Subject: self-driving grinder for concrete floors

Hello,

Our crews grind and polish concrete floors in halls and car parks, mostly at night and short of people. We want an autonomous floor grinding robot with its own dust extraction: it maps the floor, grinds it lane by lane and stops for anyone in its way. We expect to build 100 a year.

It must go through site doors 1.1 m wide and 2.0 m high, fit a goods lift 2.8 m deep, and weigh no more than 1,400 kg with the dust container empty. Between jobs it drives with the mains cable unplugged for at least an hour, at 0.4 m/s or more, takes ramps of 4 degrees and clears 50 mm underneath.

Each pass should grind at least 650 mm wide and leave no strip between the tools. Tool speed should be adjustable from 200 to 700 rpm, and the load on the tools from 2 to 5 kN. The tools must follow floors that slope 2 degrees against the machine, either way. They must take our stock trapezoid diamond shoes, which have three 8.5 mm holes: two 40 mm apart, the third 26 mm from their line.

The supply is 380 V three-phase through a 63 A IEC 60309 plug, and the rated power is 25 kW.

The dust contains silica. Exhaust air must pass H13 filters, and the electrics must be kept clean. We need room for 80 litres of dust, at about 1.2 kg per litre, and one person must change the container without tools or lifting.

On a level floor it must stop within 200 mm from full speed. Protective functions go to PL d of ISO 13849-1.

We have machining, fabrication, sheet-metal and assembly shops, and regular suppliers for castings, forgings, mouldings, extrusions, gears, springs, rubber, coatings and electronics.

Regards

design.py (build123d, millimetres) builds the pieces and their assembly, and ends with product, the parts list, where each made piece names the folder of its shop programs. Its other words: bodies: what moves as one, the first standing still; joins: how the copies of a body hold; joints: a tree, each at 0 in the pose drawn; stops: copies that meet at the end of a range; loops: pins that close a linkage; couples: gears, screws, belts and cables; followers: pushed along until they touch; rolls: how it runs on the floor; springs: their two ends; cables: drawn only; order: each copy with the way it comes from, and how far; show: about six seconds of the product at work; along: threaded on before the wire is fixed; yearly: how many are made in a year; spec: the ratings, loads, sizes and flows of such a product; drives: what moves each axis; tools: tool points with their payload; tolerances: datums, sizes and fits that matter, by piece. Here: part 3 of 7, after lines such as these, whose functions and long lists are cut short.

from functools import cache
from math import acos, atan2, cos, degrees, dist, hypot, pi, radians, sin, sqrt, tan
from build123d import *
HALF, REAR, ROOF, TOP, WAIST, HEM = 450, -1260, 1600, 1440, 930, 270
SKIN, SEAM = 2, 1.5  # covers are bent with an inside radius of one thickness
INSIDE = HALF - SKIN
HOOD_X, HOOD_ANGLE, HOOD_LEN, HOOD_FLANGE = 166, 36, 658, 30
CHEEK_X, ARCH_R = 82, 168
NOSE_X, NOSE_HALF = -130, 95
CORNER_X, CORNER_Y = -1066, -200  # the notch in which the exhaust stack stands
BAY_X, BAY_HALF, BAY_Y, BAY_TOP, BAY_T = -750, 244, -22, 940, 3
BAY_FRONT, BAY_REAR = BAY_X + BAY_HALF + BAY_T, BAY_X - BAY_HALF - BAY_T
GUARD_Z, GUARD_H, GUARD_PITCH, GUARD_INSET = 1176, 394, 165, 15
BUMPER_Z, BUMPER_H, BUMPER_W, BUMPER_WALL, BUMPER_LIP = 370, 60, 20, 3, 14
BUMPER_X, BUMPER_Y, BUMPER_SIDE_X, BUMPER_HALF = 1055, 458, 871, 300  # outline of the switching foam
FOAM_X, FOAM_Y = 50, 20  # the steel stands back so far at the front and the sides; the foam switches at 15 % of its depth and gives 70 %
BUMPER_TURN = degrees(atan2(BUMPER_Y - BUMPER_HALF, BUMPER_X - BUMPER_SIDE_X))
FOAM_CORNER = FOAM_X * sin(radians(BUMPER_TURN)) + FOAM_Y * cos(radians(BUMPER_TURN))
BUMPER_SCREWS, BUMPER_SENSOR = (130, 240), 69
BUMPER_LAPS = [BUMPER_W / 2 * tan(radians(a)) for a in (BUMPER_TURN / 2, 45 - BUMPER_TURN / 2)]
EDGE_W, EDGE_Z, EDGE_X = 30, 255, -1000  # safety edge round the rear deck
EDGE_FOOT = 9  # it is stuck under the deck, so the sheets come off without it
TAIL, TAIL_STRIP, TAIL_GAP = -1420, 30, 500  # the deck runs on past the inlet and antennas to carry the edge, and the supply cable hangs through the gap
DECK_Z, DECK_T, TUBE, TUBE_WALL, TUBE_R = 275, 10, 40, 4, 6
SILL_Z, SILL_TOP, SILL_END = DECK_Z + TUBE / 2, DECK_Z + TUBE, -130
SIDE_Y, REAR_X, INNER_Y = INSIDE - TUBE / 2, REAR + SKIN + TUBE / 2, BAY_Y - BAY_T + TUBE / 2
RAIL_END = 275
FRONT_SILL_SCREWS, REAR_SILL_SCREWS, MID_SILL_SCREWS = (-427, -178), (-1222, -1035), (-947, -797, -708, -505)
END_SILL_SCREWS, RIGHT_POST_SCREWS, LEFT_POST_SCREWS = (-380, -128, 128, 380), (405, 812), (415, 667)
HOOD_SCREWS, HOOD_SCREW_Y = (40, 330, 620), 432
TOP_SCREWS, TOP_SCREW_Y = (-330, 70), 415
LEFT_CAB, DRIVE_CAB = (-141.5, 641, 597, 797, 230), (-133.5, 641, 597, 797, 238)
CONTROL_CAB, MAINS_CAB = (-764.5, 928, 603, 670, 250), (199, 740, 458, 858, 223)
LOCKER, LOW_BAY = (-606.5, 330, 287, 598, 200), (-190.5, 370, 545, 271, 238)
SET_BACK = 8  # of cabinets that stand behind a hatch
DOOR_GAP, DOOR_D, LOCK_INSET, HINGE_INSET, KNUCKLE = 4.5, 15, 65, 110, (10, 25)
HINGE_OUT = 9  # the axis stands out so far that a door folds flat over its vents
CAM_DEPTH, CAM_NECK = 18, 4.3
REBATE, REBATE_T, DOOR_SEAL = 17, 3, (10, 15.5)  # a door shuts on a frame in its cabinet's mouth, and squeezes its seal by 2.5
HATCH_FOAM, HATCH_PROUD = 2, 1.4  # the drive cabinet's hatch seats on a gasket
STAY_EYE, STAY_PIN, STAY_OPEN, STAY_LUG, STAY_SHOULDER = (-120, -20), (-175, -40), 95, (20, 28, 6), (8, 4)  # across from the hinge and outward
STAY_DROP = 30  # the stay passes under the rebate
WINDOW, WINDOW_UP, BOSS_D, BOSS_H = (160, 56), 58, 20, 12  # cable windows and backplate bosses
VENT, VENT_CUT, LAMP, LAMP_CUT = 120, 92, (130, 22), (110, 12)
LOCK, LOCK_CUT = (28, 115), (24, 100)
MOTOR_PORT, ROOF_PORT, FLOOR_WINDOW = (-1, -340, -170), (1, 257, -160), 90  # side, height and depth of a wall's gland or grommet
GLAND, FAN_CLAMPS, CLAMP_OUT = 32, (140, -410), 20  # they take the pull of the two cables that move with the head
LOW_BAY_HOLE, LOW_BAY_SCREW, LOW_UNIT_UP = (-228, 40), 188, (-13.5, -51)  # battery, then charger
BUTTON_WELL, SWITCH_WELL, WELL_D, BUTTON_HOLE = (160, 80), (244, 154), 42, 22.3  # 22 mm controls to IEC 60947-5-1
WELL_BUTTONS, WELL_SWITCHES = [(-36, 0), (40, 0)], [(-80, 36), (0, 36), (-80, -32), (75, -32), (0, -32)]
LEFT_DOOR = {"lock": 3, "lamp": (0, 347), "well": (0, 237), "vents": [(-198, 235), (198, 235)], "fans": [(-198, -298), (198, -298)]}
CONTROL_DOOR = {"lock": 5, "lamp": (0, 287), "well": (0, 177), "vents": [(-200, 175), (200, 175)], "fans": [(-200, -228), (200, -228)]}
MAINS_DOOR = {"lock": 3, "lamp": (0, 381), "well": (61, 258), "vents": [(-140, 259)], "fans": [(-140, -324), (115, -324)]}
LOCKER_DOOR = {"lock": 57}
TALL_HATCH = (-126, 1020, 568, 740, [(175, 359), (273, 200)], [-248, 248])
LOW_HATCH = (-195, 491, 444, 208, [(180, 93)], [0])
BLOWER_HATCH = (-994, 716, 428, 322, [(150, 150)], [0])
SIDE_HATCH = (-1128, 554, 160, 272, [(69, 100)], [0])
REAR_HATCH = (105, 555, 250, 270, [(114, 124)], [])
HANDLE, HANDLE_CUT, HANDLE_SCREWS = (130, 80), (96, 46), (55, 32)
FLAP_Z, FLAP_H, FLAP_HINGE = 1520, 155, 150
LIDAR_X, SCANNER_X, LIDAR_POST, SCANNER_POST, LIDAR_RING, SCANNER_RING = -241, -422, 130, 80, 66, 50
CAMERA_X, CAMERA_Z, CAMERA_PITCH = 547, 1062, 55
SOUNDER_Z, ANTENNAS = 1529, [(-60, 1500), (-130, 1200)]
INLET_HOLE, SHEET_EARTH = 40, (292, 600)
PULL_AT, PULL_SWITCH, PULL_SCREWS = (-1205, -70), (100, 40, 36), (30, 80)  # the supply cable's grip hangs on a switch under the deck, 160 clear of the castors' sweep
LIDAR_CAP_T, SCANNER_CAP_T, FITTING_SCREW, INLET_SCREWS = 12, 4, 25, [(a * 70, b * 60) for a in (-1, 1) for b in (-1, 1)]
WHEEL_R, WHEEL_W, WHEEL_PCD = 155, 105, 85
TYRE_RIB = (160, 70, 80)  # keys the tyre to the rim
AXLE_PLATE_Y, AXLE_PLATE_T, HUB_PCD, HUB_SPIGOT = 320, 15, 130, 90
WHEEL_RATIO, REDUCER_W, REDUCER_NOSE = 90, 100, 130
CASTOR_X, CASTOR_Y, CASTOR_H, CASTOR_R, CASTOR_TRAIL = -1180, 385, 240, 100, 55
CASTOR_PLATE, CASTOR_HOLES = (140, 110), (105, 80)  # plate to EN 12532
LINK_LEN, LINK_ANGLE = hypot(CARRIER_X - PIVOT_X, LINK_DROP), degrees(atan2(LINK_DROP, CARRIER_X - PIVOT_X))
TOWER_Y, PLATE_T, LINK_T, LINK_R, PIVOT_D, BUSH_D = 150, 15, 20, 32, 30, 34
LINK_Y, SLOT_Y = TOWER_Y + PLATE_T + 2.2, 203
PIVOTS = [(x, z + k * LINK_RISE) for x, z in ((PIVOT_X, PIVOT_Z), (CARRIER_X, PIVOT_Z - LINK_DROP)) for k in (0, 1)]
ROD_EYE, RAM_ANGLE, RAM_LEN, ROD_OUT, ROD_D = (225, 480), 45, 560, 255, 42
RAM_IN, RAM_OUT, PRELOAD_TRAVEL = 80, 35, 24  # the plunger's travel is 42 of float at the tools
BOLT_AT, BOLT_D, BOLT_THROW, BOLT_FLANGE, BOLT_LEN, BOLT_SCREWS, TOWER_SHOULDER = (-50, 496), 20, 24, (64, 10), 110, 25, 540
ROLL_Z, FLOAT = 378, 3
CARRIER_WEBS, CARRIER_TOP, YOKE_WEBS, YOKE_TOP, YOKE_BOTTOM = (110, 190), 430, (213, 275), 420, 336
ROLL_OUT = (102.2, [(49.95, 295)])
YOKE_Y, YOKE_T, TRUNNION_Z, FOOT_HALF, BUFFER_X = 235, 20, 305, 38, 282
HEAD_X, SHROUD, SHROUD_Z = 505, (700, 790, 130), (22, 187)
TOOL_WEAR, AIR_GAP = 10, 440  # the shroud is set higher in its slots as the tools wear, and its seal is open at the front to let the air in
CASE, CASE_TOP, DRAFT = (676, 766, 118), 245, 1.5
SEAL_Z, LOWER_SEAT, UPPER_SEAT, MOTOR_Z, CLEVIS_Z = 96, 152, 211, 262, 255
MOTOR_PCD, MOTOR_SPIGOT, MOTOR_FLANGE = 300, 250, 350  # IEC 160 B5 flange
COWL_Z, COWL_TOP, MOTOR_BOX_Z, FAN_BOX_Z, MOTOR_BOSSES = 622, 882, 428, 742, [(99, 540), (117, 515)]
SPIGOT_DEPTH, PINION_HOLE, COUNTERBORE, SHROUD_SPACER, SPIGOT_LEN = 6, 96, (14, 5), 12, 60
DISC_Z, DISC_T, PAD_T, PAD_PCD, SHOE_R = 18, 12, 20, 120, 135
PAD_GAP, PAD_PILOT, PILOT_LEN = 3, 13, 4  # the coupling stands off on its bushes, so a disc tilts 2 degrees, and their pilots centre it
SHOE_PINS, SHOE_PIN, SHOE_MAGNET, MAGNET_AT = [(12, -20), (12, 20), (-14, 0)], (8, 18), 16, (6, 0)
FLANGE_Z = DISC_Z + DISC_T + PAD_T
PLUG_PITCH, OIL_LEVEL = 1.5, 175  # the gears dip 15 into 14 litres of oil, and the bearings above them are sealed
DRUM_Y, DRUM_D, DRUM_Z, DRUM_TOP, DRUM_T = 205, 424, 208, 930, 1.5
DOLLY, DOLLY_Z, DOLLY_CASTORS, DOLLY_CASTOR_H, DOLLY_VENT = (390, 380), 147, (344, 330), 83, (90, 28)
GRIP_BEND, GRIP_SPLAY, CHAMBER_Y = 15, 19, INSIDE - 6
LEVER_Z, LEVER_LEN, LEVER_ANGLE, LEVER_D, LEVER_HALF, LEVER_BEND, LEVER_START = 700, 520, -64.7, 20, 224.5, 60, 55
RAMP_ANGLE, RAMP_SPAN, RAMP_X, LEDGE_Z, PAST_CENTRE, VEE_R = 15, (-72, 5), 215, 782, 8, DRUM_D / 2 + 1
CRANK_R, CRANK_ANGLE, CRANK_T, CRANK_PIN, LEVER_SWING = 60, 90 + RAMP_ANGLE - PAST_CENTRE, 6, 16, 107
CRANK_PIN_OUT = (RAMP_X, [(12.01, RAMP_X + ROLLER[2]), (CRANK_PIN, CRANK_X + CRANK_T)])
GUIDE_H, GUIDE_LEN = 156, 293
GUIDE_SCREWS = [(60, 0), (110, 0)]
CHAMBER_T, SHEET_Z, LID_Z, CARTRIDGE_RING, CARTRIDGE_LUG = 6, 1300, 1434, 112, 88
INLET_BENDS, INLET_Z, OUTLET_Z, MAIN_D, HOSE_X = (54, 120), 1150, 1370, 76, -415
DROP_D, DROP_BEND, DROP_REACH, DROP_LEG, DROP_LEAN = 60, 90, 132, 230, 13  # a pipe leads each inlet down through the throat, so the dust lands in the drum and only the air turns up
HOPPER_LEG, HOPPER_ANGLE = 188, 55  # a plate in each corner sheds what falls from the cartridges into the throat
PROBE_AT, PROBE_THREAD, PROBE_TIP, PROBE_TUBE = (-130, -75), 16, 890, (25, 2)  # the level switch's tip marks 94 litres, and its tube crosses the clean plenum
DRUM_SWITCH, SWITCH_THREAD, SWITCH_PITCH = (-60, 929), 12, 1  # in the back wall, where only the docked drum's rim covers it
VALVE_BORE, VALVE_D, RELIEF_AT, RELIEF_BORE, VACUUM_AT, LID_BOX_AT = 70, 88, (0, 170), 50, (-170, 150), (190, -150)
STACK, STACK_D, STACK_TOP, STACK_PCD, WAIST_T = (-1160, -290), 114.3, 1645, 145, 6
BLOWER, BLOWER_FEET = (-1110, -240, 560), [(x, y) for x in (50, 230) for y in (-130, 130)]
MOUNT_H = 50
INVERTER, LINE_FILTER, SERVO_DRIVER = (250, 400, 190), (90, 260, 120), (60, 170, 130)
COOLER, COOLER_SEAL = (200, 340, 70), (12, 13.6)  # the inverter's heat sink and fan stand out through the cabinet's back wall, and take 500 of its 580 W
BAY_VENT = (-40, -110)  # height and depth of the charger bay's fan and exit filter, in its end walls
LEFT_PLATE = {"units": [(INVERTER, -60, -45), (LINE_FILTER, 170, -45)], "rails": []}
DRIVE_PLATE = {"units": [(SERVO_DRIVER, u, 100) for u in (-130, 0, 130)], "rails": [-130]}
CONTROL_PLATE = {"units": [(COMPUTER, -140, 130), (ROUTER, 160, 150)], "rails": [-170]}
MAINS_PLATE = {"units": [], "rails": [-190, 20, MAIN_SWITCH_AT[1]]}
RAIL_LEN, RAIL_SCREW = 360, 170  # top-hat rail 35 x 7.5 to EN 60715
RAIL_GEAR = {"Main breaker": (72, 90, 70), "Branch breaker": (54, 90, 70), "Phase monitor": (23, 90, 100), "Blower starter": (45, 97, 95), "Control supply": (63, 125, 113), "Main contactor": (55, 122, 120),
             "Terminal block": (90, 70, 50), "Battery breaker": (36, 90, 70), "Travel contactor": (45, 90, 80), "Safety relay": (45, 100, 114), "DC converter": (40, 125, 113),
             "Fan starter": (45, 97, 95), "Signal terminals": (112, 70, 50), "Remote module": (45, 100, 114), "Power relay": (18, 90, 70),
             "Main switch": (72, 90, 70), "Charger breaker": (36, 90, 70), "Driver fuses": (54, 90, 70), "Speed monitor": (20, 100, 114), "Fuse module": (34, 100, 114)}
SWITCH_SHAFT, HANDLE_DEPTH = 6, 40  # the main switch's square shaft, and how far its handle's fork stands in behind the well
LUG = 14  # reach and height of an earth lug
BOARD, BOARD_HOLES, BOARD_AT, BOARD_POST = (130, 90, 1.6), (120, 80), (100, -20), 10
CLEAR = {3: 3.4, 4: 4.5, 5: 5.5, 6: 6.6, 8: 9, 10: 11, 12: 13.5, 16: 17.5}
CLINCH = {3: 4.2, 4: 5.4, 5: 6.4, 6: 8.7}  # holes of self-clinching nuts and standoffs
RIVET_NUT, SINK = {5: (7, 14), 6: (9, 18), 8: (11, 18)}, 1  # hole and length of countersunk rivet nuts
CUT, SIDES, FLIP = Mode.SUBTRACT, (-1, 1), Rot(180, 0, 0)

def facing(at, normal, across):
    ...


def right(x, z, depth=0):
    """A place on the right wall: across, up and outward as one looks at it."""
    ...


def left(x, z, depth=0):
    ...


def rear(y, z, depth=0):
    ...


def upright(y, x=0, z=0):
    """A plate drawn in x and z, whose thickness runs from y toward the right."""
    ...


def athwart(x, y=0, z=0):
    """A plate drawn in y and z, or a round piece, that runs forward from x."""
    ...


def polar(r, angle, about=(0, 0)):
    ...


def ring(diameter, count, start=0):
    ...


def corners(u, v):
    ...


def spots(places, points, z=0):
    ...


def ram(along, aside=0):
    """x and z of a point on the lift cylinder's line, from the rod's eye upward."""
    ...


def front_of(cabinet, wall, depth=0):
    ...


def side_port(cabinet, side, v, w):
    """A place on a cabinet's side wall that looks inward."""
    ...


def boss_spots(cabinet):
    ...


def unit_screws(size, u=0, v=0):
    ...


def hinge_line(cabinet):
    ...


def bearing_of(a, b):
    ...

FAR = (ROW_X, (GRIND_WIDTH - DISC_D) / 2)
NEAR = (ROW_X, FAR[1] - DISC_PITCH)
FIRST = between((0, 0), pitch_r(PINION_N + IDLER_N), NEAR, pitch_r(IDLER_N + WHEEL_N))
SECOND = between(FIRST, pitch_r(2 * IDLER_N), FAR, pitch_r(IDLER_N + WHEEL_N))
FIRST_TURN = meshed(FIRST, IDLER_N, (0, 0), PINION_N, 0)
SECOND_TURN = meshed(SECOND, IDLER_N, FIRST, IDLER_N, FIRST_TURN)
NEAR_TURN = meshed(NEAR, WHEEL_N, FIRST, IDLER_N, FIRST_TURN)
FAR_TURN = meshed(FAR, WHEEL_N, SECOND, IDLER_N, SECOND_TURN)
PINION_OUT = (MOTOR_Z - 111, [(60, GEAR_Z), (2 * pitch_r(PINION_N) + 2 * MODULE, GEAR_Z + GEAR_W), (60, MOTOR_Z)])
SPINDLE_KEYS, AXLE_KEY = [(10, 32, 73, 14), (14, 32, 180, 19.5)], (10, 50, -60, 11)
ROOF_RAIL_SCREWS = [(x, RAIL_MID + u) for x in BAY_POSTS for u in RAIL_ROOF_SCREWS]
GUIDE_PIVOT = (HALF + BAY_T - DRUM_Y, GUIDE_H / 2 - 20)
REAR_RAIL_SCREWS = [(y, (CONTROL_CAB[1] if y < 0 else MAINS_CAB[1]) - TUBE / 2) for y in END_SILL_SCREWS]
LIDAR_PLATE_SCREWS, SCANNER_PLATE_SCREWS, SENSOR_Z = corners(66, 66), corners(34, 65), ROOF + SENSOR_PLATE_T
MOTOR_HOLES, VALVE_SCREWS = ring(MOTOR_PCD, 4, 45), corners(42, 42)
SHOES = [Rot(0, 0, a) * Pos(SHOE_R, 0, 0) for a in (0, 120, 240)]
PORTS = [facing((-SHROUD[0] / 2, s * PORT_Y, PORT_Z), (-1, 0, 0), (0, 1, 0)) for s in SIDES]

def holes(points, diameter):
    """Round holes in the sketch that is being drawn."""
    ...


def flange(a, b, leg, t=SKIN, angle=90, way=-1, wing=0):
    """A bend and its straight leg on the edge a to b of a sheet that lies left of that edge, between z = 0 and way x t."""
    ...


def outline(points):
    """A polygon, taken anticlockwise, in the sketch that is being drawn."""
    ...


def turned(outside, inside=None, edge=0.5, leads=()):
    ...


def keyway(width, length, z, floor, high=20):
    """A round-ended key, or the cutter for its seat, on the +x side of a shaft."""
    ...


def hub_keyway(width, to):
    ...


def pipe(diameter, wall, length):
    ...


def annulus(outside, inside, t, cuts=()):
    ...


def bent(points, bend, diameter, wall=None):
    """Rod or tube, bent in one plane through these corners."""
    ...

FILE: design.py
def make_crank_pin():
    return turned(CRANK_PIN_OUT)


def make_drum_guide():
    u, v = 2 * BAY_T, GUIDE_H / 2
    with BuildPart() as guide:
        with BuildSketch():
            outline([(u, -v), (GUIDE_LEN, -v), (GUIDE_LEN, v), (u, v)])
            add(holes(GUIDE_SCREWS, CLEAR[6]) + holes([(GUIDE_PIVOT[0], s * GUIDE_PIVOT[1]) for s in SIDES], 12.4), mode=CUT)
        extrude(amount=-BAY_T)
        add(flange((u, v), (u, -v), 18, BAY_T))
    return guide.part


def make_exhaust_spigot():
    return pipe(MAIN_D, 2, SPIGOT_LEN)


def make_exhaust_stack():
    return pipe(STACK_D, 2, STACK_TOP - CONTROL_CAB[1] - WAIST_T)


def make_stack_flange():
    return annulus(STACK_PCD + 20, STACK_D + 0.4, 5, holes(ring(STACK_PCD, 4, 45), CLEAR[6]))


def make_interface_board():
    with BuildPart() as board:
        with BuildSketch():
            Rectangle(*BOARD[:2])
            with GridLocations(*BOARD_HOLES, 2, 2):
                Circle(1.6, mode=CUT)
        extrude(amount=BOARD[2])
    return board.part


# ======== Bought parts ========
def hexagon(across_flats, z0, z1):
    with BuildPart() as prism:
        with BuildSketch(Plane.XY.offset(z0)):
            RegularPolygon(across_flats / 2, 6, major_radius=False)
        extrude(amount=z1 - z0)
    return prism.part


def block(w, h, z0, z1, at=(0, 0), r=0):
    with BuildPart() as body:
        with BuildSketch(Plane((*at, z0))):
            RectangleRounded(w, h, r) if r else Rectangle(w, h)
        extrude(amount=z1 - z0)
    return body.part


def rod(diameter, z0, z1, at=(0, 0)):
    return Solid.make_cylinder(diameter / 2, z1 - z0, Plane((*at, z0)))


def built(*bodies, less=()):
    """The outside of a bought part: its bodies, less its holes."""
    with BuildPart() as part:
        for body in bodies:
            add(body)
        for hole in less:
            add(hole, mode=CUT)
    return part.part


def sleeve(outside, inside, z0, z1):
    return built(rod(outside, z0, z1), less=[rod(inside, z0, z1)])


@cache
def cap_screw(d, length):
    head, key = {3: (5.5, 2.5), 5: (8.5, 4), 6: (10, 5), 8: (13, 6), 10: (16, 8)}[d]
    return built(rod(d, -length, 0), rod(head, 0, d), less=[hexagon(key, 0.45 * d, d)])


@cache
def button_screw(d, length):
    head, key = {4: (7.6, 2.5), 5: (9.5, 3), 6: (10.5, 4), 8: (14, 5), 10: (17.5, 6)}[d]
    with BuildPart() as screw:
        with BuildSketch(Plane.XZ):
            outline([(0, -length), (d / 2, -length), (d / 2, 0), (head / 2, 0), (head / 2, 0.1 * d), (0.42 * head, 0.33 * d), (0.65 * key, 0.55 * d), (0, 0.55 * d)])
        revolve(axis=Axis.Z)
        add(hexagon(key, 0.2 * d, d), mode=CUT)
    return screw.part


@cache
def hex_bolt(d, length):
    flats, high = {10: (16, 6.4), 16: (24, 10)}[d]
    return built(rod(d, -length, 0), hexagon(flats, 0, high))


def nut(d, flats, high):
    return built(hexagon(flats, 0, high), less=[rod(d, 0, high)])


def clinch_nut(d):
    body, high = {4: (7.9, 2), 5: (8.7, 2), 6: (11, 4)}[d]
    return built(rod(body, 0, high), rod(CLINCH[d], -0.9, 0), less=[rod(d, -0.9, high)])


def rivet_nut(d):
    """Drawn without the collar that folds behind the wall as it is set."""
    hole, length = RIVET_NUT[d]
    return built(rod(hole, -length, 0), Solid.make_cone(hole / 2 + SINK, hole / 2, SINK, Plane.XY.reverse()), less=[rod(d, -length, 0), rod(d + 1, d - length, 0)])


def closed_rivet_nut():
    """Its head is the spacer on which the filter cover seats, and its closed end keeps the screw out of the chamber."""
    return built(rod(RIVET_NUT[6][0], -21, 0), rod(13, 0, SKIN), less=[rod(6, -19, 0), rod(7, -7, SKIN)])


def shouldered_screw():
    shoulder, length = STAY_SHOULDER
    return built(rod(6, -9, 0), rod(shoulder, 0, length), rod(13, length, length + 3.1), less=[block(1.6, 14, length + 1.6, length + 4)])


def hose_clamp(d):
    """A worm-drive clamp with the end of the hose that it grips, on the last 18 of a spigot."""
    return built(sleeve(d + 6, d, -18, 0), sleeve(d + 8, d, -15, -3), block(10, 22, -15, -3, (d / 2 + 8, 0), 2))


def lock_nut(d, outside, high):
    return built(sleeve(outside, d, 0, high), less=[Rot(0, 0, a) * block(5, 6, 0, high, (outside / 2, 0)) for a in (0, 90, 180, 270)])


def circlip(groove, t):
    lugs = [(groove / 2 + 2, s * 4) for s in SIDES]
    return built(rod(groove + 5, 0, t, (-0.5, 0)), *[rod(5, 0, t, p) for p in lugs], less=[rod(groove, 0, t), block(12, 3.6, 0, t, (groove / 2, 0)), *[rod(2, 0, t, p) for p in lugs]])


def spring_cotter():
    return bent([(-26, 0), (44, 0), (44, 14.45), (-7, 14.45), (-15, 10), (-26, 18)], 5, 4)


def hinge_half(z0, z1, leaf, bore):
    return built(rod(KNUCKLE[0], z0, z1), block(SKIN, 19.5, z0, z1, (leaf + SKIN / 2, 9.75)), less=[rod(bore, z0, z1)])


def standoff(d, flats, length, stud):
    return built(hexagon(flats, 0, length), rod(d, -stud, 0), less=[rod(d, length - min(14, length - 2), length)])


def flanged_bush(bore, outside, length, collar, t):
    return built(rod(collar, -t, 0), rod(outside, 0, length), less=[rod(bore + 0.04, -t, length)])


def ball_row(bore, outside, width, play=0):
    """The balls are drawn as one ring that runs in the outer race."""
    return Pos(0, 0, width / 2) * Solid.make_torus(bore / 2 + 0.16 * (outside - bore), 0.1 * (outside - bore) + play)


def inner_ring(bore, outside, width):
    return built(sleeve(bore + 0.32 * (outside - bore), bore, 0, width), ball_row(bore, outside, width))


def outer_ring(bore, outside, width):
    return built(sleeve(outside, bore + 0.32 * (outside - bore) + 0.1, 0, width), less=[ball_row(bore, outside, width, 0.05)])


def taper_cup():
    return built(rod(68, 0, 14.5), less=[Solid.make_cone(28.25, 31.85, 14.5)])


def taper_cone():
    return built(Solid.make_cone(28.45, 32.2, 15, Plane((0, 0, 1))), rod(51, 0, 19), less=[rod(40, 0, 19)])


def shaft_seal(bore, outside, width):
    return built(sleeve(outside, bore, 0, width), less=[sleeve(outside - 4, bore + 5, 2.5, width)])


def parallel_key(seat, high):
    return keyway(*seat, high=high)

def snap_collar(w, h, depth):
    """The part of a fitting that passes through a cut-out of w x h in a cover, with a barb at two sides."""
    with BuildPart() as collar:
        add(block(w - 0.3, h - 0.3, -depth, 0))
        for s in SIDES:
            with BuildSketch(Plane.YZ):
                outline([(s * (h / 2 - 0.2), -SKIN - 0.05), (s * (h / 2 + 0.5), -SKIN - 0.05), (s * (h / 2 - 0.2), -SKIN - 4)])
            extrude(amount=w / 6, both=True)
    return collar.part


def filter_vent(depth=12):
    slats = [block(92, 5, 6, 14, (0, 11 * k)) for k in range(-4, 5)]
    return built(block(VENT, VENT, 0, 14, r=6), snap_collar(VENT_CUT, VENT_CUT, depth), less=[*slats, block(86, 86, -12, 8)])


def filter_fan():
    return built(built(filter_vent(40), less=[rod(84, -40, -12)]), rod(36, -40, -16), block(88, 5, -40, -37), block(5, 88, -40, -37))


def recessed_handle():
    return built(block(*HANDLE, 0, 3, r=8), block(HANDLE_CUT[0] - 1, HANDLE_CUT[1] - 1, -20, 0, r=3),
                 less=[block(90, 30, -18, 3, (0, -5), 3), block(90, 40, -18, -1, r=3), *[rod(CLEAR[4], 0, 3, p) for p in corners(*HANDLE_SCREWS)]])


def door_lock():
    return built(block(*LOCK, 0, 4, r=6), block(18, 84, 4, 7, (0, -8), 5), rod(14, 4, 6, (0, 44)), snap_collar(*LOCK_CUT, 14), rod(16, -CAM_DEPTH, -14),
                 *[block(w, h, -CAM_DEPTH - 3, -14, at) for w, h, at in ((6, 5, (-8, -12.5)), (1.8, 10, (10.9, 16)))],  # quarter-turn stops
                 less=[rod(10.1, -CAM_DEPTH, 0.3), rod(7.7, 0, 4), rod(10, 4, 7)])


def lock_cam():
    """The ramp on the tongue's leading edge draws the door on to its seal."""
    reach = LOCK_INSET - DOOR_GAP - 2
    with BuildPart() as ramp:
        with BuildSketch(Plane.YZ.offset(-reach)):
            outline([(-10, 0), (-10, -2.7), (0, 0)])
        extrude(amount=reach / 2)
    return built(block(reach, 20, -3, 0, (-reach / 2, 0), 2), rod(19.6, -3, 0), rod(10, 0, CAM_DEPTH), rod(7.5, 0, CAM_DEPTH + CAM_NECK),
                 less=[ramp.part, rod(5, CAM_DEPTH + CAM_NECK - 14, CAM_DEPTH + CAM_NECK)])


def seal_frame(w, h, wide, z0, z1):
    """The hollow profile is drawn solid."""
    return built(block(w, h, z0, z1, r=wide), less=[block(w - 2 * wide, h - 2 * wide, z0, z1, r=2)])


def door_seal(size):
    return seal_frame(*(side - 2 * DOOR_GAP - 4 * SKIN for side in size[2:4]), DOOR_SEAL[0], -SKIN - DOOR_SEAL[1], -SKIN)


def status_lamp():
    return built(block(*LAMP, 0, 4, r=8), snap_collar(*LAMP_CUT, 16))


def panel_control(*head):
    return built(rod(29.5, 0, 11), rod(22, -20, 0), block(15, 15, -47, -20), *head)


def stop_button():
    return panel_control(rod(20, 11, 20), Solid.make_cone(20, 17, 9, Plane((0, 0, 30))), rod(40, 20, 30))


def main_switch_handle():
    """It is drawn switched on. Its fork takes the shaft's flats, and is open toward the hinge, so the door swings off the shaft."""
    return built(block(64, 64, 0, 6, r=6), rod(56, 6, 16), block(14, 56, 16, 34, r=4), rod(22, -HANDLE_DEPTH, 0),
                 less=[block(30, SWITCH_SHAFT + 0.2, -HANDLE_DEPTH, 12 - HANDLE_DEPTH), athwart(-10, 16, 25) * rod(8, 0, 20)])


def fitting(*bodies, screws=((0, -FITTING_SCREW), (0, FITTING_SCREW)), less=()):
    """A unit that two M5 screws hold from behind."""
    return built(*bodies, less=[*[rod(5, 0, 11, p) for p in screws], *less])


def lidar():
    return fitting(rod(116, 0, 14), rod(110, 14, 30), rod(106, 30, 112), rod(110, 112, 126))


def scanner_base():
    return fitting(block(66, 66, 0, 14, r=8), rod(78, 14, 42))


def front_camera():
    barrel = Plane((-25, -52, 38), z_dir=(1, 0, 0))
    return fitting(block(26, CAMERA_PITCH + 20, 0, 14), block(26, 40, 0, 20, (0, -40)), Solid.make_cylinder(32, 80, barrel), Solid.make_cylinder(22, 98, barrel),
                   screws=[(0, s * CAMERA_PITCH / 2) for s in SIDES])


def mains_inlet():
    barrel = Plane((50, -8, 72), z_dir=(1, 0, 0))
    heads = [*[rod(11, 14, 17, p) for p in INLET_SCREWS], *[rod(8, 14, 16.5, p) for p in corners(72, 20) + corners(24, 66)], *[rod(9, 133, 135.5, p) for p in corners(49, 49)]]
    return fitting(block(165, 145, 0, 14, r=6), block(120, 120, 14, 134, r=8), Solid.make_cylinder(46, 100, barrel), *heads, screws=INLET_SCREWS, less=[rod(INLET_HOLE + 10, 0, 3)])


def eye_bolt():
    return built(rod(10, -17, 0), rod(25, 0, 6), Plane((0, 0, 22), z_dir=(0, 1, 0)) * Solid.make_torus(17.5, 5))


def pull_switch():
    """It runs back from its plunger's face, with its foot toward +y. The plunger's 5 of travel isn't drawn."""
    length, w, h = PULL_SWITCH
    feet = [Plane((0, h / 2, -x), z_dir=(0, -1, 0)) for x in PULL_SCREWS]
    return built(block(w, h, -length, -15, r=3), rod(25, -15, 0), less=[rod(10, -20, 0), *[foot * hole for foot in feet for hole in (rod(CLEAR[8], 0, 10), rod(15, 10, h))]])


def inlet_ring():
    return Plane((130, -8, 72), z_dir=(1, 0, 0)) * sleeve(112, 92, 0, 22)


def safety_edge():
    y = HALF + EDGE_W
    return built(block(EDGE_X - TAIL + EDGE_W, 2 * y, 0, EDGE_W, ((EDGE_X + TAIL - EDGE_W) / 2, 0), 10),
                 less=[block(600, 2 * (HALF - foot), z, EDGE_W, (TAIL + foot + 300, 0)) for foot, z in ((EDGE_FOOT, 0), (0, DECK_Z - DECK_T - EDGE_Z))])


def bumper_wrap(start, lap, z0, z1):
    """A U from the bumper's outline in to its steel, and lap further."""
    outer = [(start, BUMPER_Y), (BUMPER_SIDE_X, BUMPER_Y), (BUMPER_X, BUMPER_HALF)]
    mitres = [2 * lap * mitre / BUMPER_W for mitre in BUMPER_LAPS]
    inner = [(start, BUMPER_Y - FOAM_Y - lap), (BUMPER_SIDE_X - FOAM_X - mitres[0], BUMPER_Y - FOAM_Y - lap), (BUMPER_X - FOAM_X - lap, BUMPER_HALF - FOAM_Y - mitres[1])]
    other = lambda points: [(x, -y) for x, y in points[::-1]]
    with BuildPart() as wrap:
        with BuildSketch(Plane.XY.offset(z0)):
            outline(outer + other(outer) + (inner + other(inner))[::-1])
        extrude(amount=z1 - z0)
    return wrap.part


def safety_bumper():
    return built(bumper_wrap(CHEEK_X + 6, 0, BUMPER_Z, BUMPER_Z + BUMPER_H), less=[place * rod(6, -FOAM_X, 0) for place in BUMPER_SENSORS])


def bumper_edge():
    return bumper_wrap(RAIL_END + 2, BUMPER_W, BUMPER_Z - BUMPER_LIP, BUMPER_Z)


def static_strap():
    drop = DECK_Z - DECK_T
    with BuildPart() as strap:
        with BuildSketch(Plane.XZ):
            with BuildLine():
                Polyline((0, -20), (0, 0), (75, 0), (75, -3), (3, -3), (3, -20))
                ThreePointArc((3, -20), (-27, -160), (-115, 1 - drop))
                Line((-115, 1 - drop), (-117, 3.5 - drop))
                ThreePointArc((-117, 3.5 - drop), (-30, -159), (0, -20))
            make_face()
        extrude(amount=18, both=True)
        add(rod(CLEAR[6], -3, 0, (60, 0)), mode=CUT)
    return strap.part


def tyre():
    with BuildPart() as wheel:
        add(sleeve(2 * WHEEL_R, 132, 25, 25 + WHEEL_W))
        fillet(wheel.edges().filter_by(GeomType.CIRCLE).group_by(SortBy.RADIUS)[-1], 10)
        add(rod(*TYRE_RIB), mode=CUT)
    return wheel.part


def wheel_centre():
    return built(sleeve(132, 50, 95, 105), sleeve(132, 126, 25, 95), sleeve(TYRE_RIB[0], 126, *TYRE_RIB[1:]), less=[rod(CLEAR[10], 95, 105, p) for p in ring(WHEEL_PCD, 6)])


REDUCER_INPUT = facing((0, 0, -AXLE_PLATE_T - REDUCER_W / 2), (1, 0, 0), (0, 1, 0))
SERVO_SCREWS = corners(32, 32)


def reducer_housing():
    z0, z1 = -AXLE_PLATE_T - REDUCER_W, -AXLE_PLATE_T
    return built(block(130, 130, z0, z1, r=14), REDUCER_INPUT * block(90, 90, 60, REDUCER_NOSE, r=8),
                 less=[rod(50.1, z0, z1), rod(104, z0 + 35, z1 - 35), REDUCER_INPUT * rod(30.1, 40, REDUCER_NOSE), REDUCER_INPUT * rod(60.2, 69.8, 90.2),
                       *[rod(10, z1 - 22, z1, p) for p in ring(HUB_PCD, 4, 45)], *[REDUCER_INPUT * rod(6, REDUCER_NOSE - 14, REDUCER_NOSE, p) for p in SERVO_SCREWS]])


def reducer_output():
    z0, z1 = -AXLE_PLATE_T - REDUCER_W, -AXLE_PLATE_T
    return built(rod(50, z0, z1 - 1), rod(102, z0 + 35.2, z1 - 35.2), less=[rod(32, z0, z1), hub_keyway(AXLE_KEY[0], 19.3)])


def reducer_input():
    return REDUCER_INPUT * built(rod(30, 51.2, REDUCER_NOSE - 3), rod(60, 70, 90), less=[rod(19, REDUCER_NOSE - 36, REDUCER_NOSE), block(12.3, 6, REDUCER_NOSE - 36, REDUCER_NOSE, (6.15, 0))])


def servo_housing():
    body = built(block(80, 80, 8, 140, r=4), less=[block(18, 18, 8, 140, p) for p in corners(34, 34)])
    return built(block(80, 80, 0, 8, r=4), body, rod(72, 140, 180), block(14, 26, 110, 136, (46, 0)), block(14, 22, 150, 172, (42, 0)),
                 less=[rod(19.1, 0, 150), rod(46, 25, 115), *[rod(CLEAR[6], 0, 8, p) for p in SERVO_SCREWS]])


def servo_rotor():
    return built(rod(19, -35, 145), rod(45, 25.2, 114.8), keyway(6, 25, -19, 6, 6))


def castor_plate():
    return built(block(*CASTOR_PLATE, -6, 0, r=10), rod(80, -14, -6), rod(16, -31, -14), rod(26, -35, -30.2), less=[rod(11, -6, 0, p) for p in corners(CASTOR_HOLES[0] / 2, CASTOR_HOLES[1] / 2)])


def castor_fork(radius=CASTOR_R, high=CASTOR_H, trail=CASTOR_TRAIL, half=30):
    axle = Plane((-trail, 0, radius - high), z_dir=(0, 1, 0))
    with BuildPart() as fork:
        with BuildSketch(Plane.XZ):
            outline([(-42, -24), (42, -24), (42, -60), (16 - trail, radius - high - 14), (-16 - trail, radius - high - 8), (-16 - trail, radius - high + 14)])
        extrude(amount=half + 5, both=True)
        with BuildSketch(Plane.XZ):  # brake pedal
            outline([(40, -26), (78, -34), (104, -70), (104, -105), (92, -105), (60, -62), (40, -55)])
        extrude(amount=half + 2, both=True)
        add(block(200, 2 * half, -high, -30, (-45, 0)), mode=CUT)
        add([rod(86, -24, -14.1), axle * rod(16, -half - 5, half + 5), axle * hexagon(22, half + 5, half + 13), axle * hexagon(22, -half - 13, -half - 5)])
        add([rod(16.2, -31, 0), rod(30, -40, -30)], mode=CUT)
    return fork.part


def castor_wheel():
    with BuildPart() as wheel:
        add(rod(2 * CASTOR_R, -25, 25))
        fillet(wheel.edges().filter_by(GeomType.CIRCLE), 8)
        add([sleeve(150, 56, 14, 25), sleeve(150, 56, -25, -14)], mode=CUT)
        add(rod(40, -29.8, 29.8))
        Hole(8.1)
    return wheel.part


def dolly_castor_fork():
    axle = Plane((-18, 0, 30 - DOLLY_CASTOR_H), z_dir=(0, 1, 0))
    with BuildPart() as fork:
        with BuildSketch(Plane.XZ):
            outline([(-18, -10), (18, -10), (18, -24), (-10, 22 - DOLLY_CASTOR_H), (-28, 26 - DOLLY_CASTOR_H)])
        extrude(amount=15, both=True)
        add(block(100, 25, -DOLLY_CASTOR_H, -16), mode=CUT)
        add([rod(40, -10, 0), rod(10, 0, 15), axle * rod(6, -17, 17)])
    return fork.part


def dolly_castor_wheel():
    return Plane((-18, 0, 30 - DOLLY_CASTOR_H), z_dir=(0, 1, 0)) * sleeve(60, 6.1, -12, 12)


def lift_cylinder():
    gland, end = ROD_OUT, RAM_LEN - 35
    pin = Plane((0, 0, RAM_LEN), z_dir=(0, 1, 0))
    return built(rod(62, gland, gland + 25), block(80, 80, gland + 25, end - 55, r=10), block(176, 84, end - 55, end, (48, 0), 12), block(80, 80, end - 190, end - 55, (94, 0), 10),
                 block(48, 72, end, RAM_LEN), pin * rod(48, -36, 36),
                 less=[block(60, 21, end + 6, RAM_LEN + 30), pin * rod(20.05, -40, 40), rod(ROD_D + 0.1, gland, gland + 25), rod(56, gland + 25, gland + 50 + RAM_OUT + RAM_IN)])


def lift_rod():
    pin, piston = Plane.XZ, ROD_OUT + 25 + RAM_OUT
    return built(pin * rod(50, -20.5, 20.5), rod(36, 0, 40), rod(ROD_D, 40, piston), rod(55.9, piston, piston + 25), less=[pin * rod(20.05, -30, 30)])


def head_lock():
    """Its nose fills a reamed hole in the tower, and takes the bolt's load into it."""
    side, t = BOLT_FLANGE
    return built(rod(PIVOT_D - 0.04, 0, PLATE_T), block(side, side, -t, 0, r=5), rod(56, -BOLT_LEN, -t),
                 less=[rod(BOLT_D + 0.06, -50, PLATE_T), rod(30.1, -70, BOLT_THROW - 50), *[rod(CLEAR[6], -t, 0, p) for p in corners(BOLT_SCREWS, BOLT_SCREWS)]])


def lock_bolt():
    return turned((-70, [(30, -50), (BOLT_D, PLATE_T)]), edge=1)


def motor_frame():
    fins = [Rot(0, 0, a) * block(30, 4, 335, COWL_Z - 3, (144, 0)) for a in range(0, 360, 9)]
    gland = Plane((200, 0, MOTOR_BOX_Z - 10), z_dir=(0, 1, 0))
    return built(rod(MOTOR_SPIGOT - 0.05, MOTOR_Z - 5, MOTOR_Z), rod(MOTOR_FLANGE, MOTOR_Z, MOTOR_Z + 18), rod(240, MOTOR_Z + 18, 330), rod(270, 330, COWL_Z), rod(319, COWL_Z, COWL_Z + 25), fins,
                 Pos(0, 0, MOTOR_BOX_Z) * built(block(100, 150, -75, 75, (180, 0)), block(18, 170, -85, 85, (236, 0), 4)), gland * hexagon(40, 70, 92), gland * rod(34, 92, 104),
                 *[athwart(245, y, MOTOR_BOX_Z + z) * hexagon(10, 0, 4) for y, z in corners(72, 72)], *[Rot(0, 0, s * a) * athwart(130, 0, z) * rod(16, 0, 32) for s in SIDES for a, z in MOTOR_BOSSES],
                 less=[rod(90, MOTOR_Z - 5, MOTOR_Z + 1), rod(45.1, MOTOR_Z, COWL_Z + 5), rod(172, 320, 595), *[rod(18.5, MOTOR_Z, MOTOR_Z + 18, p) for p in MOTOR_HOLES]])


def motor_cowl():
    with BuildPart() as cowl:
        add(rod(325, COWL_Z, COWL_TOP))
        fillet(cowl.edges().group_by(Axis.Z)[-1], 24)
        with Locations((0, 0, FAN_BOX_Z)):
            add([block(30, 106, -53, 53, (157, 0)), block(60, 90, -45, 45, (195, 0), 5), Plane((200, 0, 0), z_dir=(0, 1, 0)) * rod(26, 45, 62)])
            add([athwart(225, y, z) * rod(7, 0, 2) for y, z in corners(36, 36)])
        add([Rot(0, 0, a) * athwart(160, 0, COWL_Z + 14) * hexagon(10, 0, 6.5) for a in (45, 135, 225, 315)])
        add([rod(319, COWL_Z, COWL_TOP - 30), rod(270, COWL_Z, COWL_TOP - 3), *[block(10, 2 * sqrt(120**2 - x * x), COWL_TOP - 10, COWL_TOP, (x, 0)) for x in range(-100, 101, 20)]], mode=CUT)
    return cowl.part


def motor_rotor():
    return built(rod(42, MOTOR_Z - 110, MOTOR_Z), rod(45, MOTOR_Z, COWL_Z - 5), rod(170, 320.3, 594.7), keyway(12, 80, MOTOR_Z - 52, 16, 8), less=[rod(16, MOTOR_Z - 110, MOTOR_Z - 74)])


def breather_plug():
    """The ring on its dipstick marks the oil level."""
    level = OIL_LEVEL - CASE_TOP
    return built(rod(16, -12, 0), hexagon(22, 0, 8), rod(18, 8, 20), rod(4, level - 15, -12, (-4.5, 0)),
                 less=[rod(4, -12, 16), Plane((0, 0, 13), z_dir=(1, 0, 0)) * rod(3, -10, 10), Pos(-4.5, 0, level) * sleeve(5, 3, -0.5, 0.5)])


def coupling_disc():
    """Three bushes stand up to the flange, and three down to the tool disc."""
    bush = built(rod(26, PAD_GAP, PAD_T), rod(PAD_PILOT - 0.3, PAD_T, PAD_T + PILOT_LEN))
    places = [*[Pos(*p) for p in ring(PAD_PCD, 3)], *[Pos(*p, PAD_T) * FLIP for p in ring(PAD_PCD, 3, 60)]]
    return built(sleeve(160, 70, PAD_GAP, PAD_T - PAD_GAP), *placed(bush, places), less=[rod(10, -PILOT_LEN, PAD_T + PILOT_LEN, p) for p in ring(PAD_PCD, 6)])


def diamond_shoe():
    with BuildPart() as shoe:
        with BuildSketch():
            outline([(-26, -26), (24, -38), (24, 38), (-26, 26)])
            add(holes(SHOE_PINS, SHOE_PIN[0] + 0.5), mode=CUT)
        extrude(amount=-8)
        add([block(12, 40, -DISC_Z, -8, (-1, 0)), block(18, 12, -DISC_Z, -8, (15, 0))])
    return shoe.part


def shroud_seal():
    return built(block(SHROUD[0] - 2 * SKIN, SHROUD[1] - 2 * SKIN, 165, 185, r=SHROUD[2] - SKIN), less=[block(CASE[0] - 12, CASE[1] - 12, 165, 185, r=CASE[2] - 6),
                 block(SHROUD[0], AIR_GAP, 165, 185, (SHROUD[0] / 2, 0))])


def tube_bend(diameter, reach, leg=None, radius=None, start=-BAY_T):
    """A welded bend that leaves a wall along +z and turns toward -y."""
    with BuildPart() as bend:
        with BuildLine() as path:
            FilletPolyline((0, 0, start), (0, 0, reach), (0, -(leg or reach + 40), reach), radius=radius or reach - 10)
        with BuildSketch(Plane.XY.offset(start)):
            Circle(diameter / 2)
            Circle(diameter / 2 - 2, mode=CUT)
        sweep(path=path.wire())
    return bend.part


def level_switch():
    return built(rod(12, PROBE_TIP - LID_Z - CHAMBER_T, -12), rod(PROBE_THREAD, -12, 0), hexagon(27, 0, 12), rod(30, 12, 60))


def filter_cartridge():
    """Its 1.2 m2 of pleats are drawn as thirty."""
    with BuildPart() as cartridge:
        with BuildSketch(Plane.XY.offset(-6)):
            outline([polar(70 if k % 2 else 56, 6 * k) for k in range(60)])
        extrude(amount=-288)
        add([rod(150, -6, 0), block(2 * CARTRIDGE_LUG + 20, 26, -6, 0, r=10), rod(142, -300, -294)])
        add([rod(90, -294, 0), *[rod(CLEAR[6], -6, 0, (s * CARTRIDGE_LUG, 0)) for s in SIDES]], mode=CUT)
    return cartridge.part


def valve_flange():
    return built(block(104, 104, 0, 8, r=8), less=[rod(CLEAR[6], 0, 8, p) for p in VALVE_SCREWS])


def pulse_valve():
    """Its foot seals on the filter plate. It is drawn at rest, open to the plenum and shut to the room, without its poppet."""
    foot = SHEET_Z - LID_Z
    return built(valve_flange(), rod(VALVE_D, foot, 0), rod(84, 8, 60), rod(44, 60, 110), less=[rod(VALVE_BORE, foot, -20), block(100, 44, foot + 25, -35), block(100, 44, 16, 50)])


def relief_valve():
    return built(valve_flange(), rod(76, 8, 90), hexagon(19, 90, 104), less=[rod(RELIEF_BORE, 0, 30), block(80, 30, 40, 80)])


def blower():
    axis, foot = Plane.YZ, DECK_Z + MOUNT_H - BLOWER[2]
    fins = [axis * (Rot(0, 0, a) * block(24, 4, 20, 190, (85, 0))) for a in range(0, 360, 20)]
    outlet = (STACK[0] - BLOWER[0], STACK[1] - BLOWER[1])
    return built(axis * rod(360, -100, 0), axis * rod(160, 0, 190), axis * rod(190, 190, 250), fins, block(90, 90, 70, 135, (100, 0), 6), block(150, 70, foot, -60, (110, 0)),
                 block(230, 300, foot, foot + 14, (140, 0), 10), axis * rod(MAIN_D, 0, 200, (115, -110)), rod(MAIN_D, 100, 200, outlet),
                 less=[axis * rod(MAIN_D - 6, -60, 200, (115, -110)), rod(MAIN_D - 6, 110, 200, outlet), axis * sleeve(340, 220, -88, -12), *[rod(10, foot, foot + 14, p) for p in BLOWER_FEET]])


def panel_unit(size):
    """A boxed unit with a mounting flange, cooling ribs at one side and a row of terminals."""
    w, h, depth = size
    ribs = [block(4, h - 20, 12 + 10 * k, 16 + 10 * k, (w / 2 - 2, 0)) for k in range(min(6, int(depth / 15)))]
    return built(block(w, h + 32, 0, 3), block(w, h, 3, depth, r=3),
                 less=[*ribs, block(w - 16, 24, depth - 18, depth, (0, 12 - h / 2)), block(w / 2, h / 5, depth - 2, depth, (0, h / 4)), *[rod(CLEAR[5], 0, 3, p) for p in unit_screws(size)]])


def inverter():
    w, h, depth = COOLER
    return built(panel_unit(INVERTER), block(w, h, -depth, 0), less=[block(8, h, 3 - depth, -20, (12 * k, 0)) for k in range(-7, 8)])


def din_rail():
    return built(block(RAIL_LEN, 27, 0, 7.5), block(RAIL_LEN, 35, 6.5, 7.5), less=[block(RAIL_LEN, 25, 1, 7.5), *[rod(CLEAR[5], 0, 1, (s * RAIL_SCREW, 0)) for s in SIDES]])


def rail_module(w, h, depth):
    """Switchgear that clips on a top-hat rail, with a terminal shoulder above and below."""
    clips = [block(w, t, 4, z, (0, s * v)) for s in SIDES for t, z, v in ((3, 7.5, 19.1), (1.2, 6.45, 17.6))]
    return built(block(w, h, 7.5, 7.5 + 0.65 * depth), block(w, 45, 7.5, 7.5 + depth), *clips)


def main_switch():
    tip = MAINS_CAB[4] - 2 * SKIN - BOSS_H - WELL_D - HANDLE_DEPTH + 10
    return built(rail_module(*RAIL_GEAR["Main switch"]), block(SWITCH_SHAFT, SWITCH_SHAFT, 7.5, tip))


def earth_lug():
    return built(rod(12, 0, 1), block(LUG, 6, 0, 1, (LUG / 2, 0)), rod(6, 0, LUG, (LUG, 0)), less=[rod(6.4, 0, 1)])


def cable_gland():
    return built(hexagon(36, -8, 0), hexagon(34, -26, -12), rod(31, -30, -8), rod(GLAND, 0, 10), less=[rod(20.2, -30, 10)])


def cable_clamp():
    return built(block(14, 16, 0, 3), block(14, 12, 3, CLAMP_OUT + 7, r=2), less=[Plane((0, 0, CLAMP_OUT), z_dir=(0, 1, 0)) * rod(8.2, -8, 8)])


def edge_grommet(d, t=SKIN, lip=1.5):
    return built(rod(d, 0, t), rod(d + 6, -lip, 0), rod(d + 6, t, t + lip), less=[rod(d - 4, -lip, t + lip)])


def membrane_grommet(w, h):
    """Each cable is pushed through the membrane, which closes round it; it is drawn as sold, unpierced."""
    with BuildPart() as grommet:
        for z0, z1, grow in ((-1.5, 0, 6), (0, SKIN, 0), (SKIN, SKIN + 1.5, 6)):
            with BuildSketch(Plane.XY.offset(z0)):
                SlotOverall(w + grow, h + grow) if w > h else Circle((h + grow) / 2)
                if grow:
                    SlotOverall(w - 4, h - 4, mode=CUT) if w > h else Circle(h / 2 - 2, mode=CUT)
            extrude(amount=z1 - z0)
    return grommet.part


# ======== Where the copies stand ========
ORIGIN, HEAD, DRUM = Location(), Pos(HEAD_X, 0, 0), Pos(BAY_X, DRUM_Y, 0)
AXLES = [facing((0, s * AXLE_PLATE_Y, WHEEL_R), (0, s, 0), (-1, 0, 0)) for s in (1, -1)]  # left, right
SERVOS = [axle * REDUCER_INPUT * Pos(0, 0, REDUCER_NOSE) for axle in AXLES]
HUB_BEARINGS = [axle * seat for axle in AXLES for seat in (Pos(0, 0, 44), Pos(0, 0, 17) * FLIP)]
CASTORS = [Pos(CASTOR_X, s * CASTOR_Y, CASTOR_H) for s in (1, -1)]
TRAINS = [HEAD * Rot(0, 0, half) for half in (0, 180)]
SPINDLES = [train * Pos(*at) * Rot(0, 0, turn) for at, turn in ((NEAR, NEAR_TURN), (FAR, FAR_TURN)) for train in TRAINS]
IDLERS = [train * Pos(*at) * Rot(0, 0, turn) for at, turn in ((FIRST, FIRST_TURN), (SECOND, SECOND_TURN)) for train in TRAINS]
IDLER_SEATS = [idler * Pos(0, 0, z) for idler in IDLERS for z in (LOWER_SEAT - 15, UPPER_SEAT)]
SHOE_PLACES = [spindle * Pos(0, 0, DISC_Z) * shoe for spindle in SPINDLES for shoe in SHOES]
LINKS = [upright(y, x, z) * Rot(0, 0, -LINK_ANGLE) for x, z in PIVOTS[:2] for y in (LINK_Y + LINK_T, -LINK_Y)]  # lower left, lower right, upper left, upper right
LINK_EYES = [facing((x, s * LINK_Y, z), (0, s, 0), (1, 0, 0)) for k in (0, 1) for s in (1, -1) for x, z in (PIVOTS[k], PIVOTS[k + 2])]
RAM_PINS = [upright(0, *ROD_EYE), upright(0, *ram(RAM_LEN))]
HEAD_LOCKS = [facing((BOLT_AT[0], s * TOWER_Y, BOLT_AT[1]), (0, s, 0), (1, 0, 0)) for s in (1, -1)]  # left, right
TRUNNIONS = [facing((HEAD_X, s * YOKE_Y, TRUNNION_Z), (0, s, 0), (s * -1, 0, 0)) for s in (1, -1)]
RELEASE_PINS = [place * Pos(0, 0, YOKE_T / 2 + 0.5 + PLATE_T) for place in TRUNNIONS]
ROLL, BUFFERS = athwart(0, 0, ROLL_Z), [Pos(BUFFER_X, s * YOKE_Y, YOKE_BOTTOM) for s in (1, -1)]
WASHERS = [*[spindle * Pos(0, 0, FLANGE_Z) * FLIP for spindle in SPINDLES], HEAD * Pos(0, 0, PINION_OUT[0]) * FLIP, ROLL * Pos(0, 0, ROLL_OUT[0]) * FLIP]
DOORS = [(front_of(LEFT_CAB, left), LEFT_CAB, LEFT_DOOR), (front_of(CONTROL_CAB, right), CONTROL_CAB, CONTROL_DOOR),
         (front_of(MAINS_CAB, rear), MAINS_CAB, MAINS_DOOR), (front_of(LOCKER, right), LOCKER, LOCKER_DOOR)]
LOCKS = [face * Pos(LOCK_INSET - size[2] / 2, door["lock"]) for face, size, door in DOORS]
WELLS = [face * Pos(*door["well"], -SKIN - WELL_D) for face, _, door in DOORS[:3]]
CONTROLS = spots(WELLS[:2], WELL_BUTTONS, SKIN) + spots(WELLS[2:], WELL_SWITCHES, SKIN)
HINGES = [*[face * Pos(hinge_line(size), s * (size[3] / 2 - HINGE_INSET), HINGE_OUT) * Rot(-90, 0, 0) for face, size, _ in DOORS for s in SIDES],
          *[facing((BAY_X + s * FLAP_HINGE, HALF + HINGE_OUT, FLAP_Z - FLAP_H / 2), (-1, 0, 0), (0, 0, -1)) for s in SIDES]]
CABINETS = [(DOORS[0][0], LEFT_CAB), (front_of(DRIVE_CAB, right, SET_BACK), DRIVE_CAB), (DOORS[1][0], CONTROL_CAB), (DOORS[2][0], MAINS_CAB)]
PLATES = [face * Pos(0, 0, 2 * SKIN + BOSS_H - size[4]) for face, size in CABINETS]
BOSSES = [face * Pos(u, v, SKIN - size[4]) for face, size in CABINETS for u, v in boss_spots(size)]
LAYOUTS = (LEFT_PLATE, DRIVE_PLATE, CONTROL_PLATE, MAINS_PLATE)
UNITS = [(plate * Pos(u, v), size) for plate, layout in zip(PLATES, LAYOUTS) for size, u, v in layout["units"]]
RAILS = [plate * Pos(0, v) for plate, layout in zip(PLATES, LAYOUTS) for v in layout["rails"]]  # drive, control, and the mains cabinet's from below
LOW_BAYS = [front_of(LOW_BAY, wall, SET_BACK) for wall in (right, left)]
LOW_UNITS = [bay * Pos(0, up, SKIN - LOW_BAY[4]) * Rot(0, 0, 90) for bay, up in zip(LOW_BAYS, LOW_UNIT_UP)]
BAY_VENTS = [LOW_BAYS[1] * side_port(LOW_BAY, s, *BAY_VENT) * FLIP for s in SIDES]  # front, rear
HATCHES = [(wall(*size[:2], -HATCH_PROUD * (size is TALL_HATCH)), size) for wall, size in ((right, TALL_HATCH), (right, LOW_HATCH), (left, LOW_HATCH), (right, BLOWER_HATCH), (left, SIDE_HATCH), (rear, REAR_HATCH))]
HANDLES = [place * Pos(0, v) for place, size in HATCHES for v in size[5]] + [left(BAY_X, FLAP_Z)]
HOOD = Pos(HOOD_X, 0, TOP)
SOUNDER = athwart(NOSE_X, 0, SOUNDER_Z)
LIDARS = [Pos(x, 0, SENSOR_Z) for x in (LIDAR_X, SCANNER_X)]
CAMERAS = [facing((CAMERA_X, s * INSIDE, CAMERA_Z), (0, -s, 0), (s, 0, 0)) for s in (1, -1)]
BUMPER_MID = BUMPER_Z + BUMPER_H / 2
BUMPER_CORNERS = [facing((BUMPER_SIDE_X - FOAM_X, s * (BUMPER_Y - FOAM_Y), BUMPER_MID), (cos(radians(BUMPER_TURN)), -s * sin(radians(BUMPER_TURN)), 0), (sin(radians(BUMPER_TURN)), s * cos(radians(BUMPER_TURN)), 0)) * Pos(-BUMPER_W / 2, 0, 0) for s in (1, -1)]
BUMPER_SENSORS = [*[corner * facing((BUMPER_W / 2 + FOAM_CORNER, 0, BUMPER_SENSOR), (1, 0, 0), (0, 0, 1)) for corner in BUMPER_CORNERS], athwart(BUMPER_X, 0, BUMPER_MID)]
GUARD_STRIPS = [right(CORNER_X - GUARD_INSET, GUARD_Z, SKIN), rear(CORNER_Y - GUARD_INSET, GUARD_Z, SKIN)]
GUIDES = [facing((BAY_X + s * (BAY_HALF - BAY_T), HALF + BAY_T, LEVER_Z + GUIDE_PIVOT[1]), (-s, 0, 0), (0, -1, 0)) for s in (1, -1)]

CRANK_PINS = [facing((BAY_X, *polar(CRANK_R, CRANK_ANGLE, (DRUM_Y, LEVER_Z))), (s, 0, 0), (0, 1, 0)) for s in (1, -1)]
ROLLERS = [pin * Pos(0, 0, RAMP_X) for pin in CRANK_PINS]
DOLLY_SPOTS = spots([DRUM], corners(DOLLY_CASTORS[0] / 2, DOLLY_CASTORS[1] / 2), DOLLY_Z)
BLOWER_SPOTS = [Pos(BLOWER[0] + x, BLOWER[1] + y, DECK_Z) for x, y in BLOWER_FEET]
STACK_FOOT = Pos(*STACK, CONTROL_CAB[1] + WAIST_T)
PULL = facing((*PULL_AT, DECK_Z - DECK_T - PULL_SWITCH[2] / 2), (-1, 0, 0), (0, -1, 0))
EARTHS = [*[face * Pos(size[2] / 2 - 16, 160 - size[3] / 2, SKIN - size[4]) * Rot(0, 0, -90) for face, size, _ in DOORS[:3]],
          DOORS[2][0] * Pos(16 - MAINS_CAB[2] / 2, 160 - MAINS_CAB[3] / 2, SKIN - MAINS_CAB[4]) * Rot(0, 0, -90),
          *[face * Pos(size[2] / 2 - 40, 260 - size[3] / 2, -SKIN) * FLIP for face, size, _ in DOORS[:3]],
          rear(*SHEET_EARTH, SKIN) * FLIP * Rot(0, 0, 90)]  # three cabinets, the main earth, three doors, the rear sheet
BEHIND, MOTOR_GLAND = Pos(0, 0, -SKIN) * FLIP, DOORS[0][0] * side_port(LEFT_CAB, *MOTOR_PORT)
STAY_TOP = DOORS[2][0] * Pos(hinge_line(MAINS_CAB), MAINS_CAB[3] / 2 - SKIN, 0) * Rot(90, 0, 0)  # the mains cabinet's ceiling at the hinge: across, outward and down
STAY_SCREWS = [STAY_TOP * Pos(*STAY_EYE, STAY_DROP + 0.5), STAY_TOP * Pos(*STAY_PIN, STAY_DROP)]
HANDLE_SPOTS = spots(HANDLES, corners(*HANDLE_SCREWS))
SILL_SPOTS = [*[right(x, SILL_Z) for x in FRONT_SILL_SCREWS + REAR_SILL_SCREWS + MID_SILL_SCREWS], *[left(x, SILL_Z) for x in FRONT_SILL_SCREWS + REAR_SILL_SCREWS], *[rear(y, SILL_Z) for y in END_SILL_SCREWS]]
POST_SPOTS = [*[right(REAR_X, z) for z in RIGHT_POST_SCREWS], *[left(REAR_X, z) for z in LEFT_POST_SCREWS]]
RAIL_SPOTS = [rear(*p) for p in REAR_RAIL_SCREWS] + spots([ORIGIN], ROOF_RAIL_SCREWS, ROOF)
HOOD_SPOTS = spots([HOOD * Rot(0, HOOD_ANGLE, 0)], [(along, s * HOOD_SCREW_Y) for along in HOOD_SCREWS for s in SIDES]) + [Pos(x, s * TOP_SCREW_Y, TOP) for x in TOP_SCREWS for s in SIDES]
BUMPER_SPOTS = [Pos(x, s * SIDE_Y, BUMPER_Z) for s in (1, -1) for x in BUMPER_SCREWS]
LEVER_PIVOTS = [facing((BAY_X + s * (BAY_HALF + BAY_T), DRUM_Y, LEVER_Z), (s, 0, 0), (0, 1, 0)) for s in (1, -1)]
INLET_REACH, OUTLET_REACH = HOSE_X - BAY_FRONT, 100
INLETS, OUTLET = [athwart(BAY_FRONT, y, INLET_Z) for y in INLET_BENDS], upright(BAY_Y - BAY_T, BAY_X, OUTLET_Z)
DROPS = [facing((BAY_X + BAY_HALF, y, INLET_Z), (-1, 0, 0), (0, -1, 0)) * Rot(0, 0, -DROP_LEAN) for y in INLET_BENDS]
HOPPERS = [Pos(BAY_X + a * (BAY_HALF - HOPPER_LEG / 2), y - b * HOPPER_LEG / 2, BAY_TOP + CHAMBER_T) * Rot(0, 0, bearing_of((0, 0), (a, b)) - 90) * Rot(HOPPER_ANGLE, 0, 0) for b, y in zip(SIDES, (BAY_Y, CHAMBER_Y)) for a in (1, -1)]
RIM_SWITCH = upright(BAY_Y - 0.3, BAY_X + DRUM_SWITCH[0], DRUM_SWITCH[1])


def bend_end(place, reach):
    return place * facing((0, -reach - 40, reach), (0, -1, 0), (0, 0, 1))


def under(places, grip):
    """Where the nuts of these screws sit, behind so much metal."""
    return [place * Pos(0, 0, -grip) * FLIP for place in places]


BRANCH_ENDS = [*[HEAD * port * Pos(0, 0, SPIGOT_LEN) * Rot(0, 0, -90) for port in PORTS], *[bend_end(place, INLET_REACH) for place in INLETS]]
MAIN_ENDS = [bend_end(OUTLET, OUTLET_REACH), Pos(*BLOWER) * athwart(200, 115, -110), Pos(*STACK, BLOWER[2] + 200), Pos(*STACK, CONTROL_CAB[1] - SPIGOT_LEN) * FLIP]


PLACES = {
    # Frame
    "Deck": [Pos(0, 0, DECK_Z)],
    "Castor pad": CASTORS,
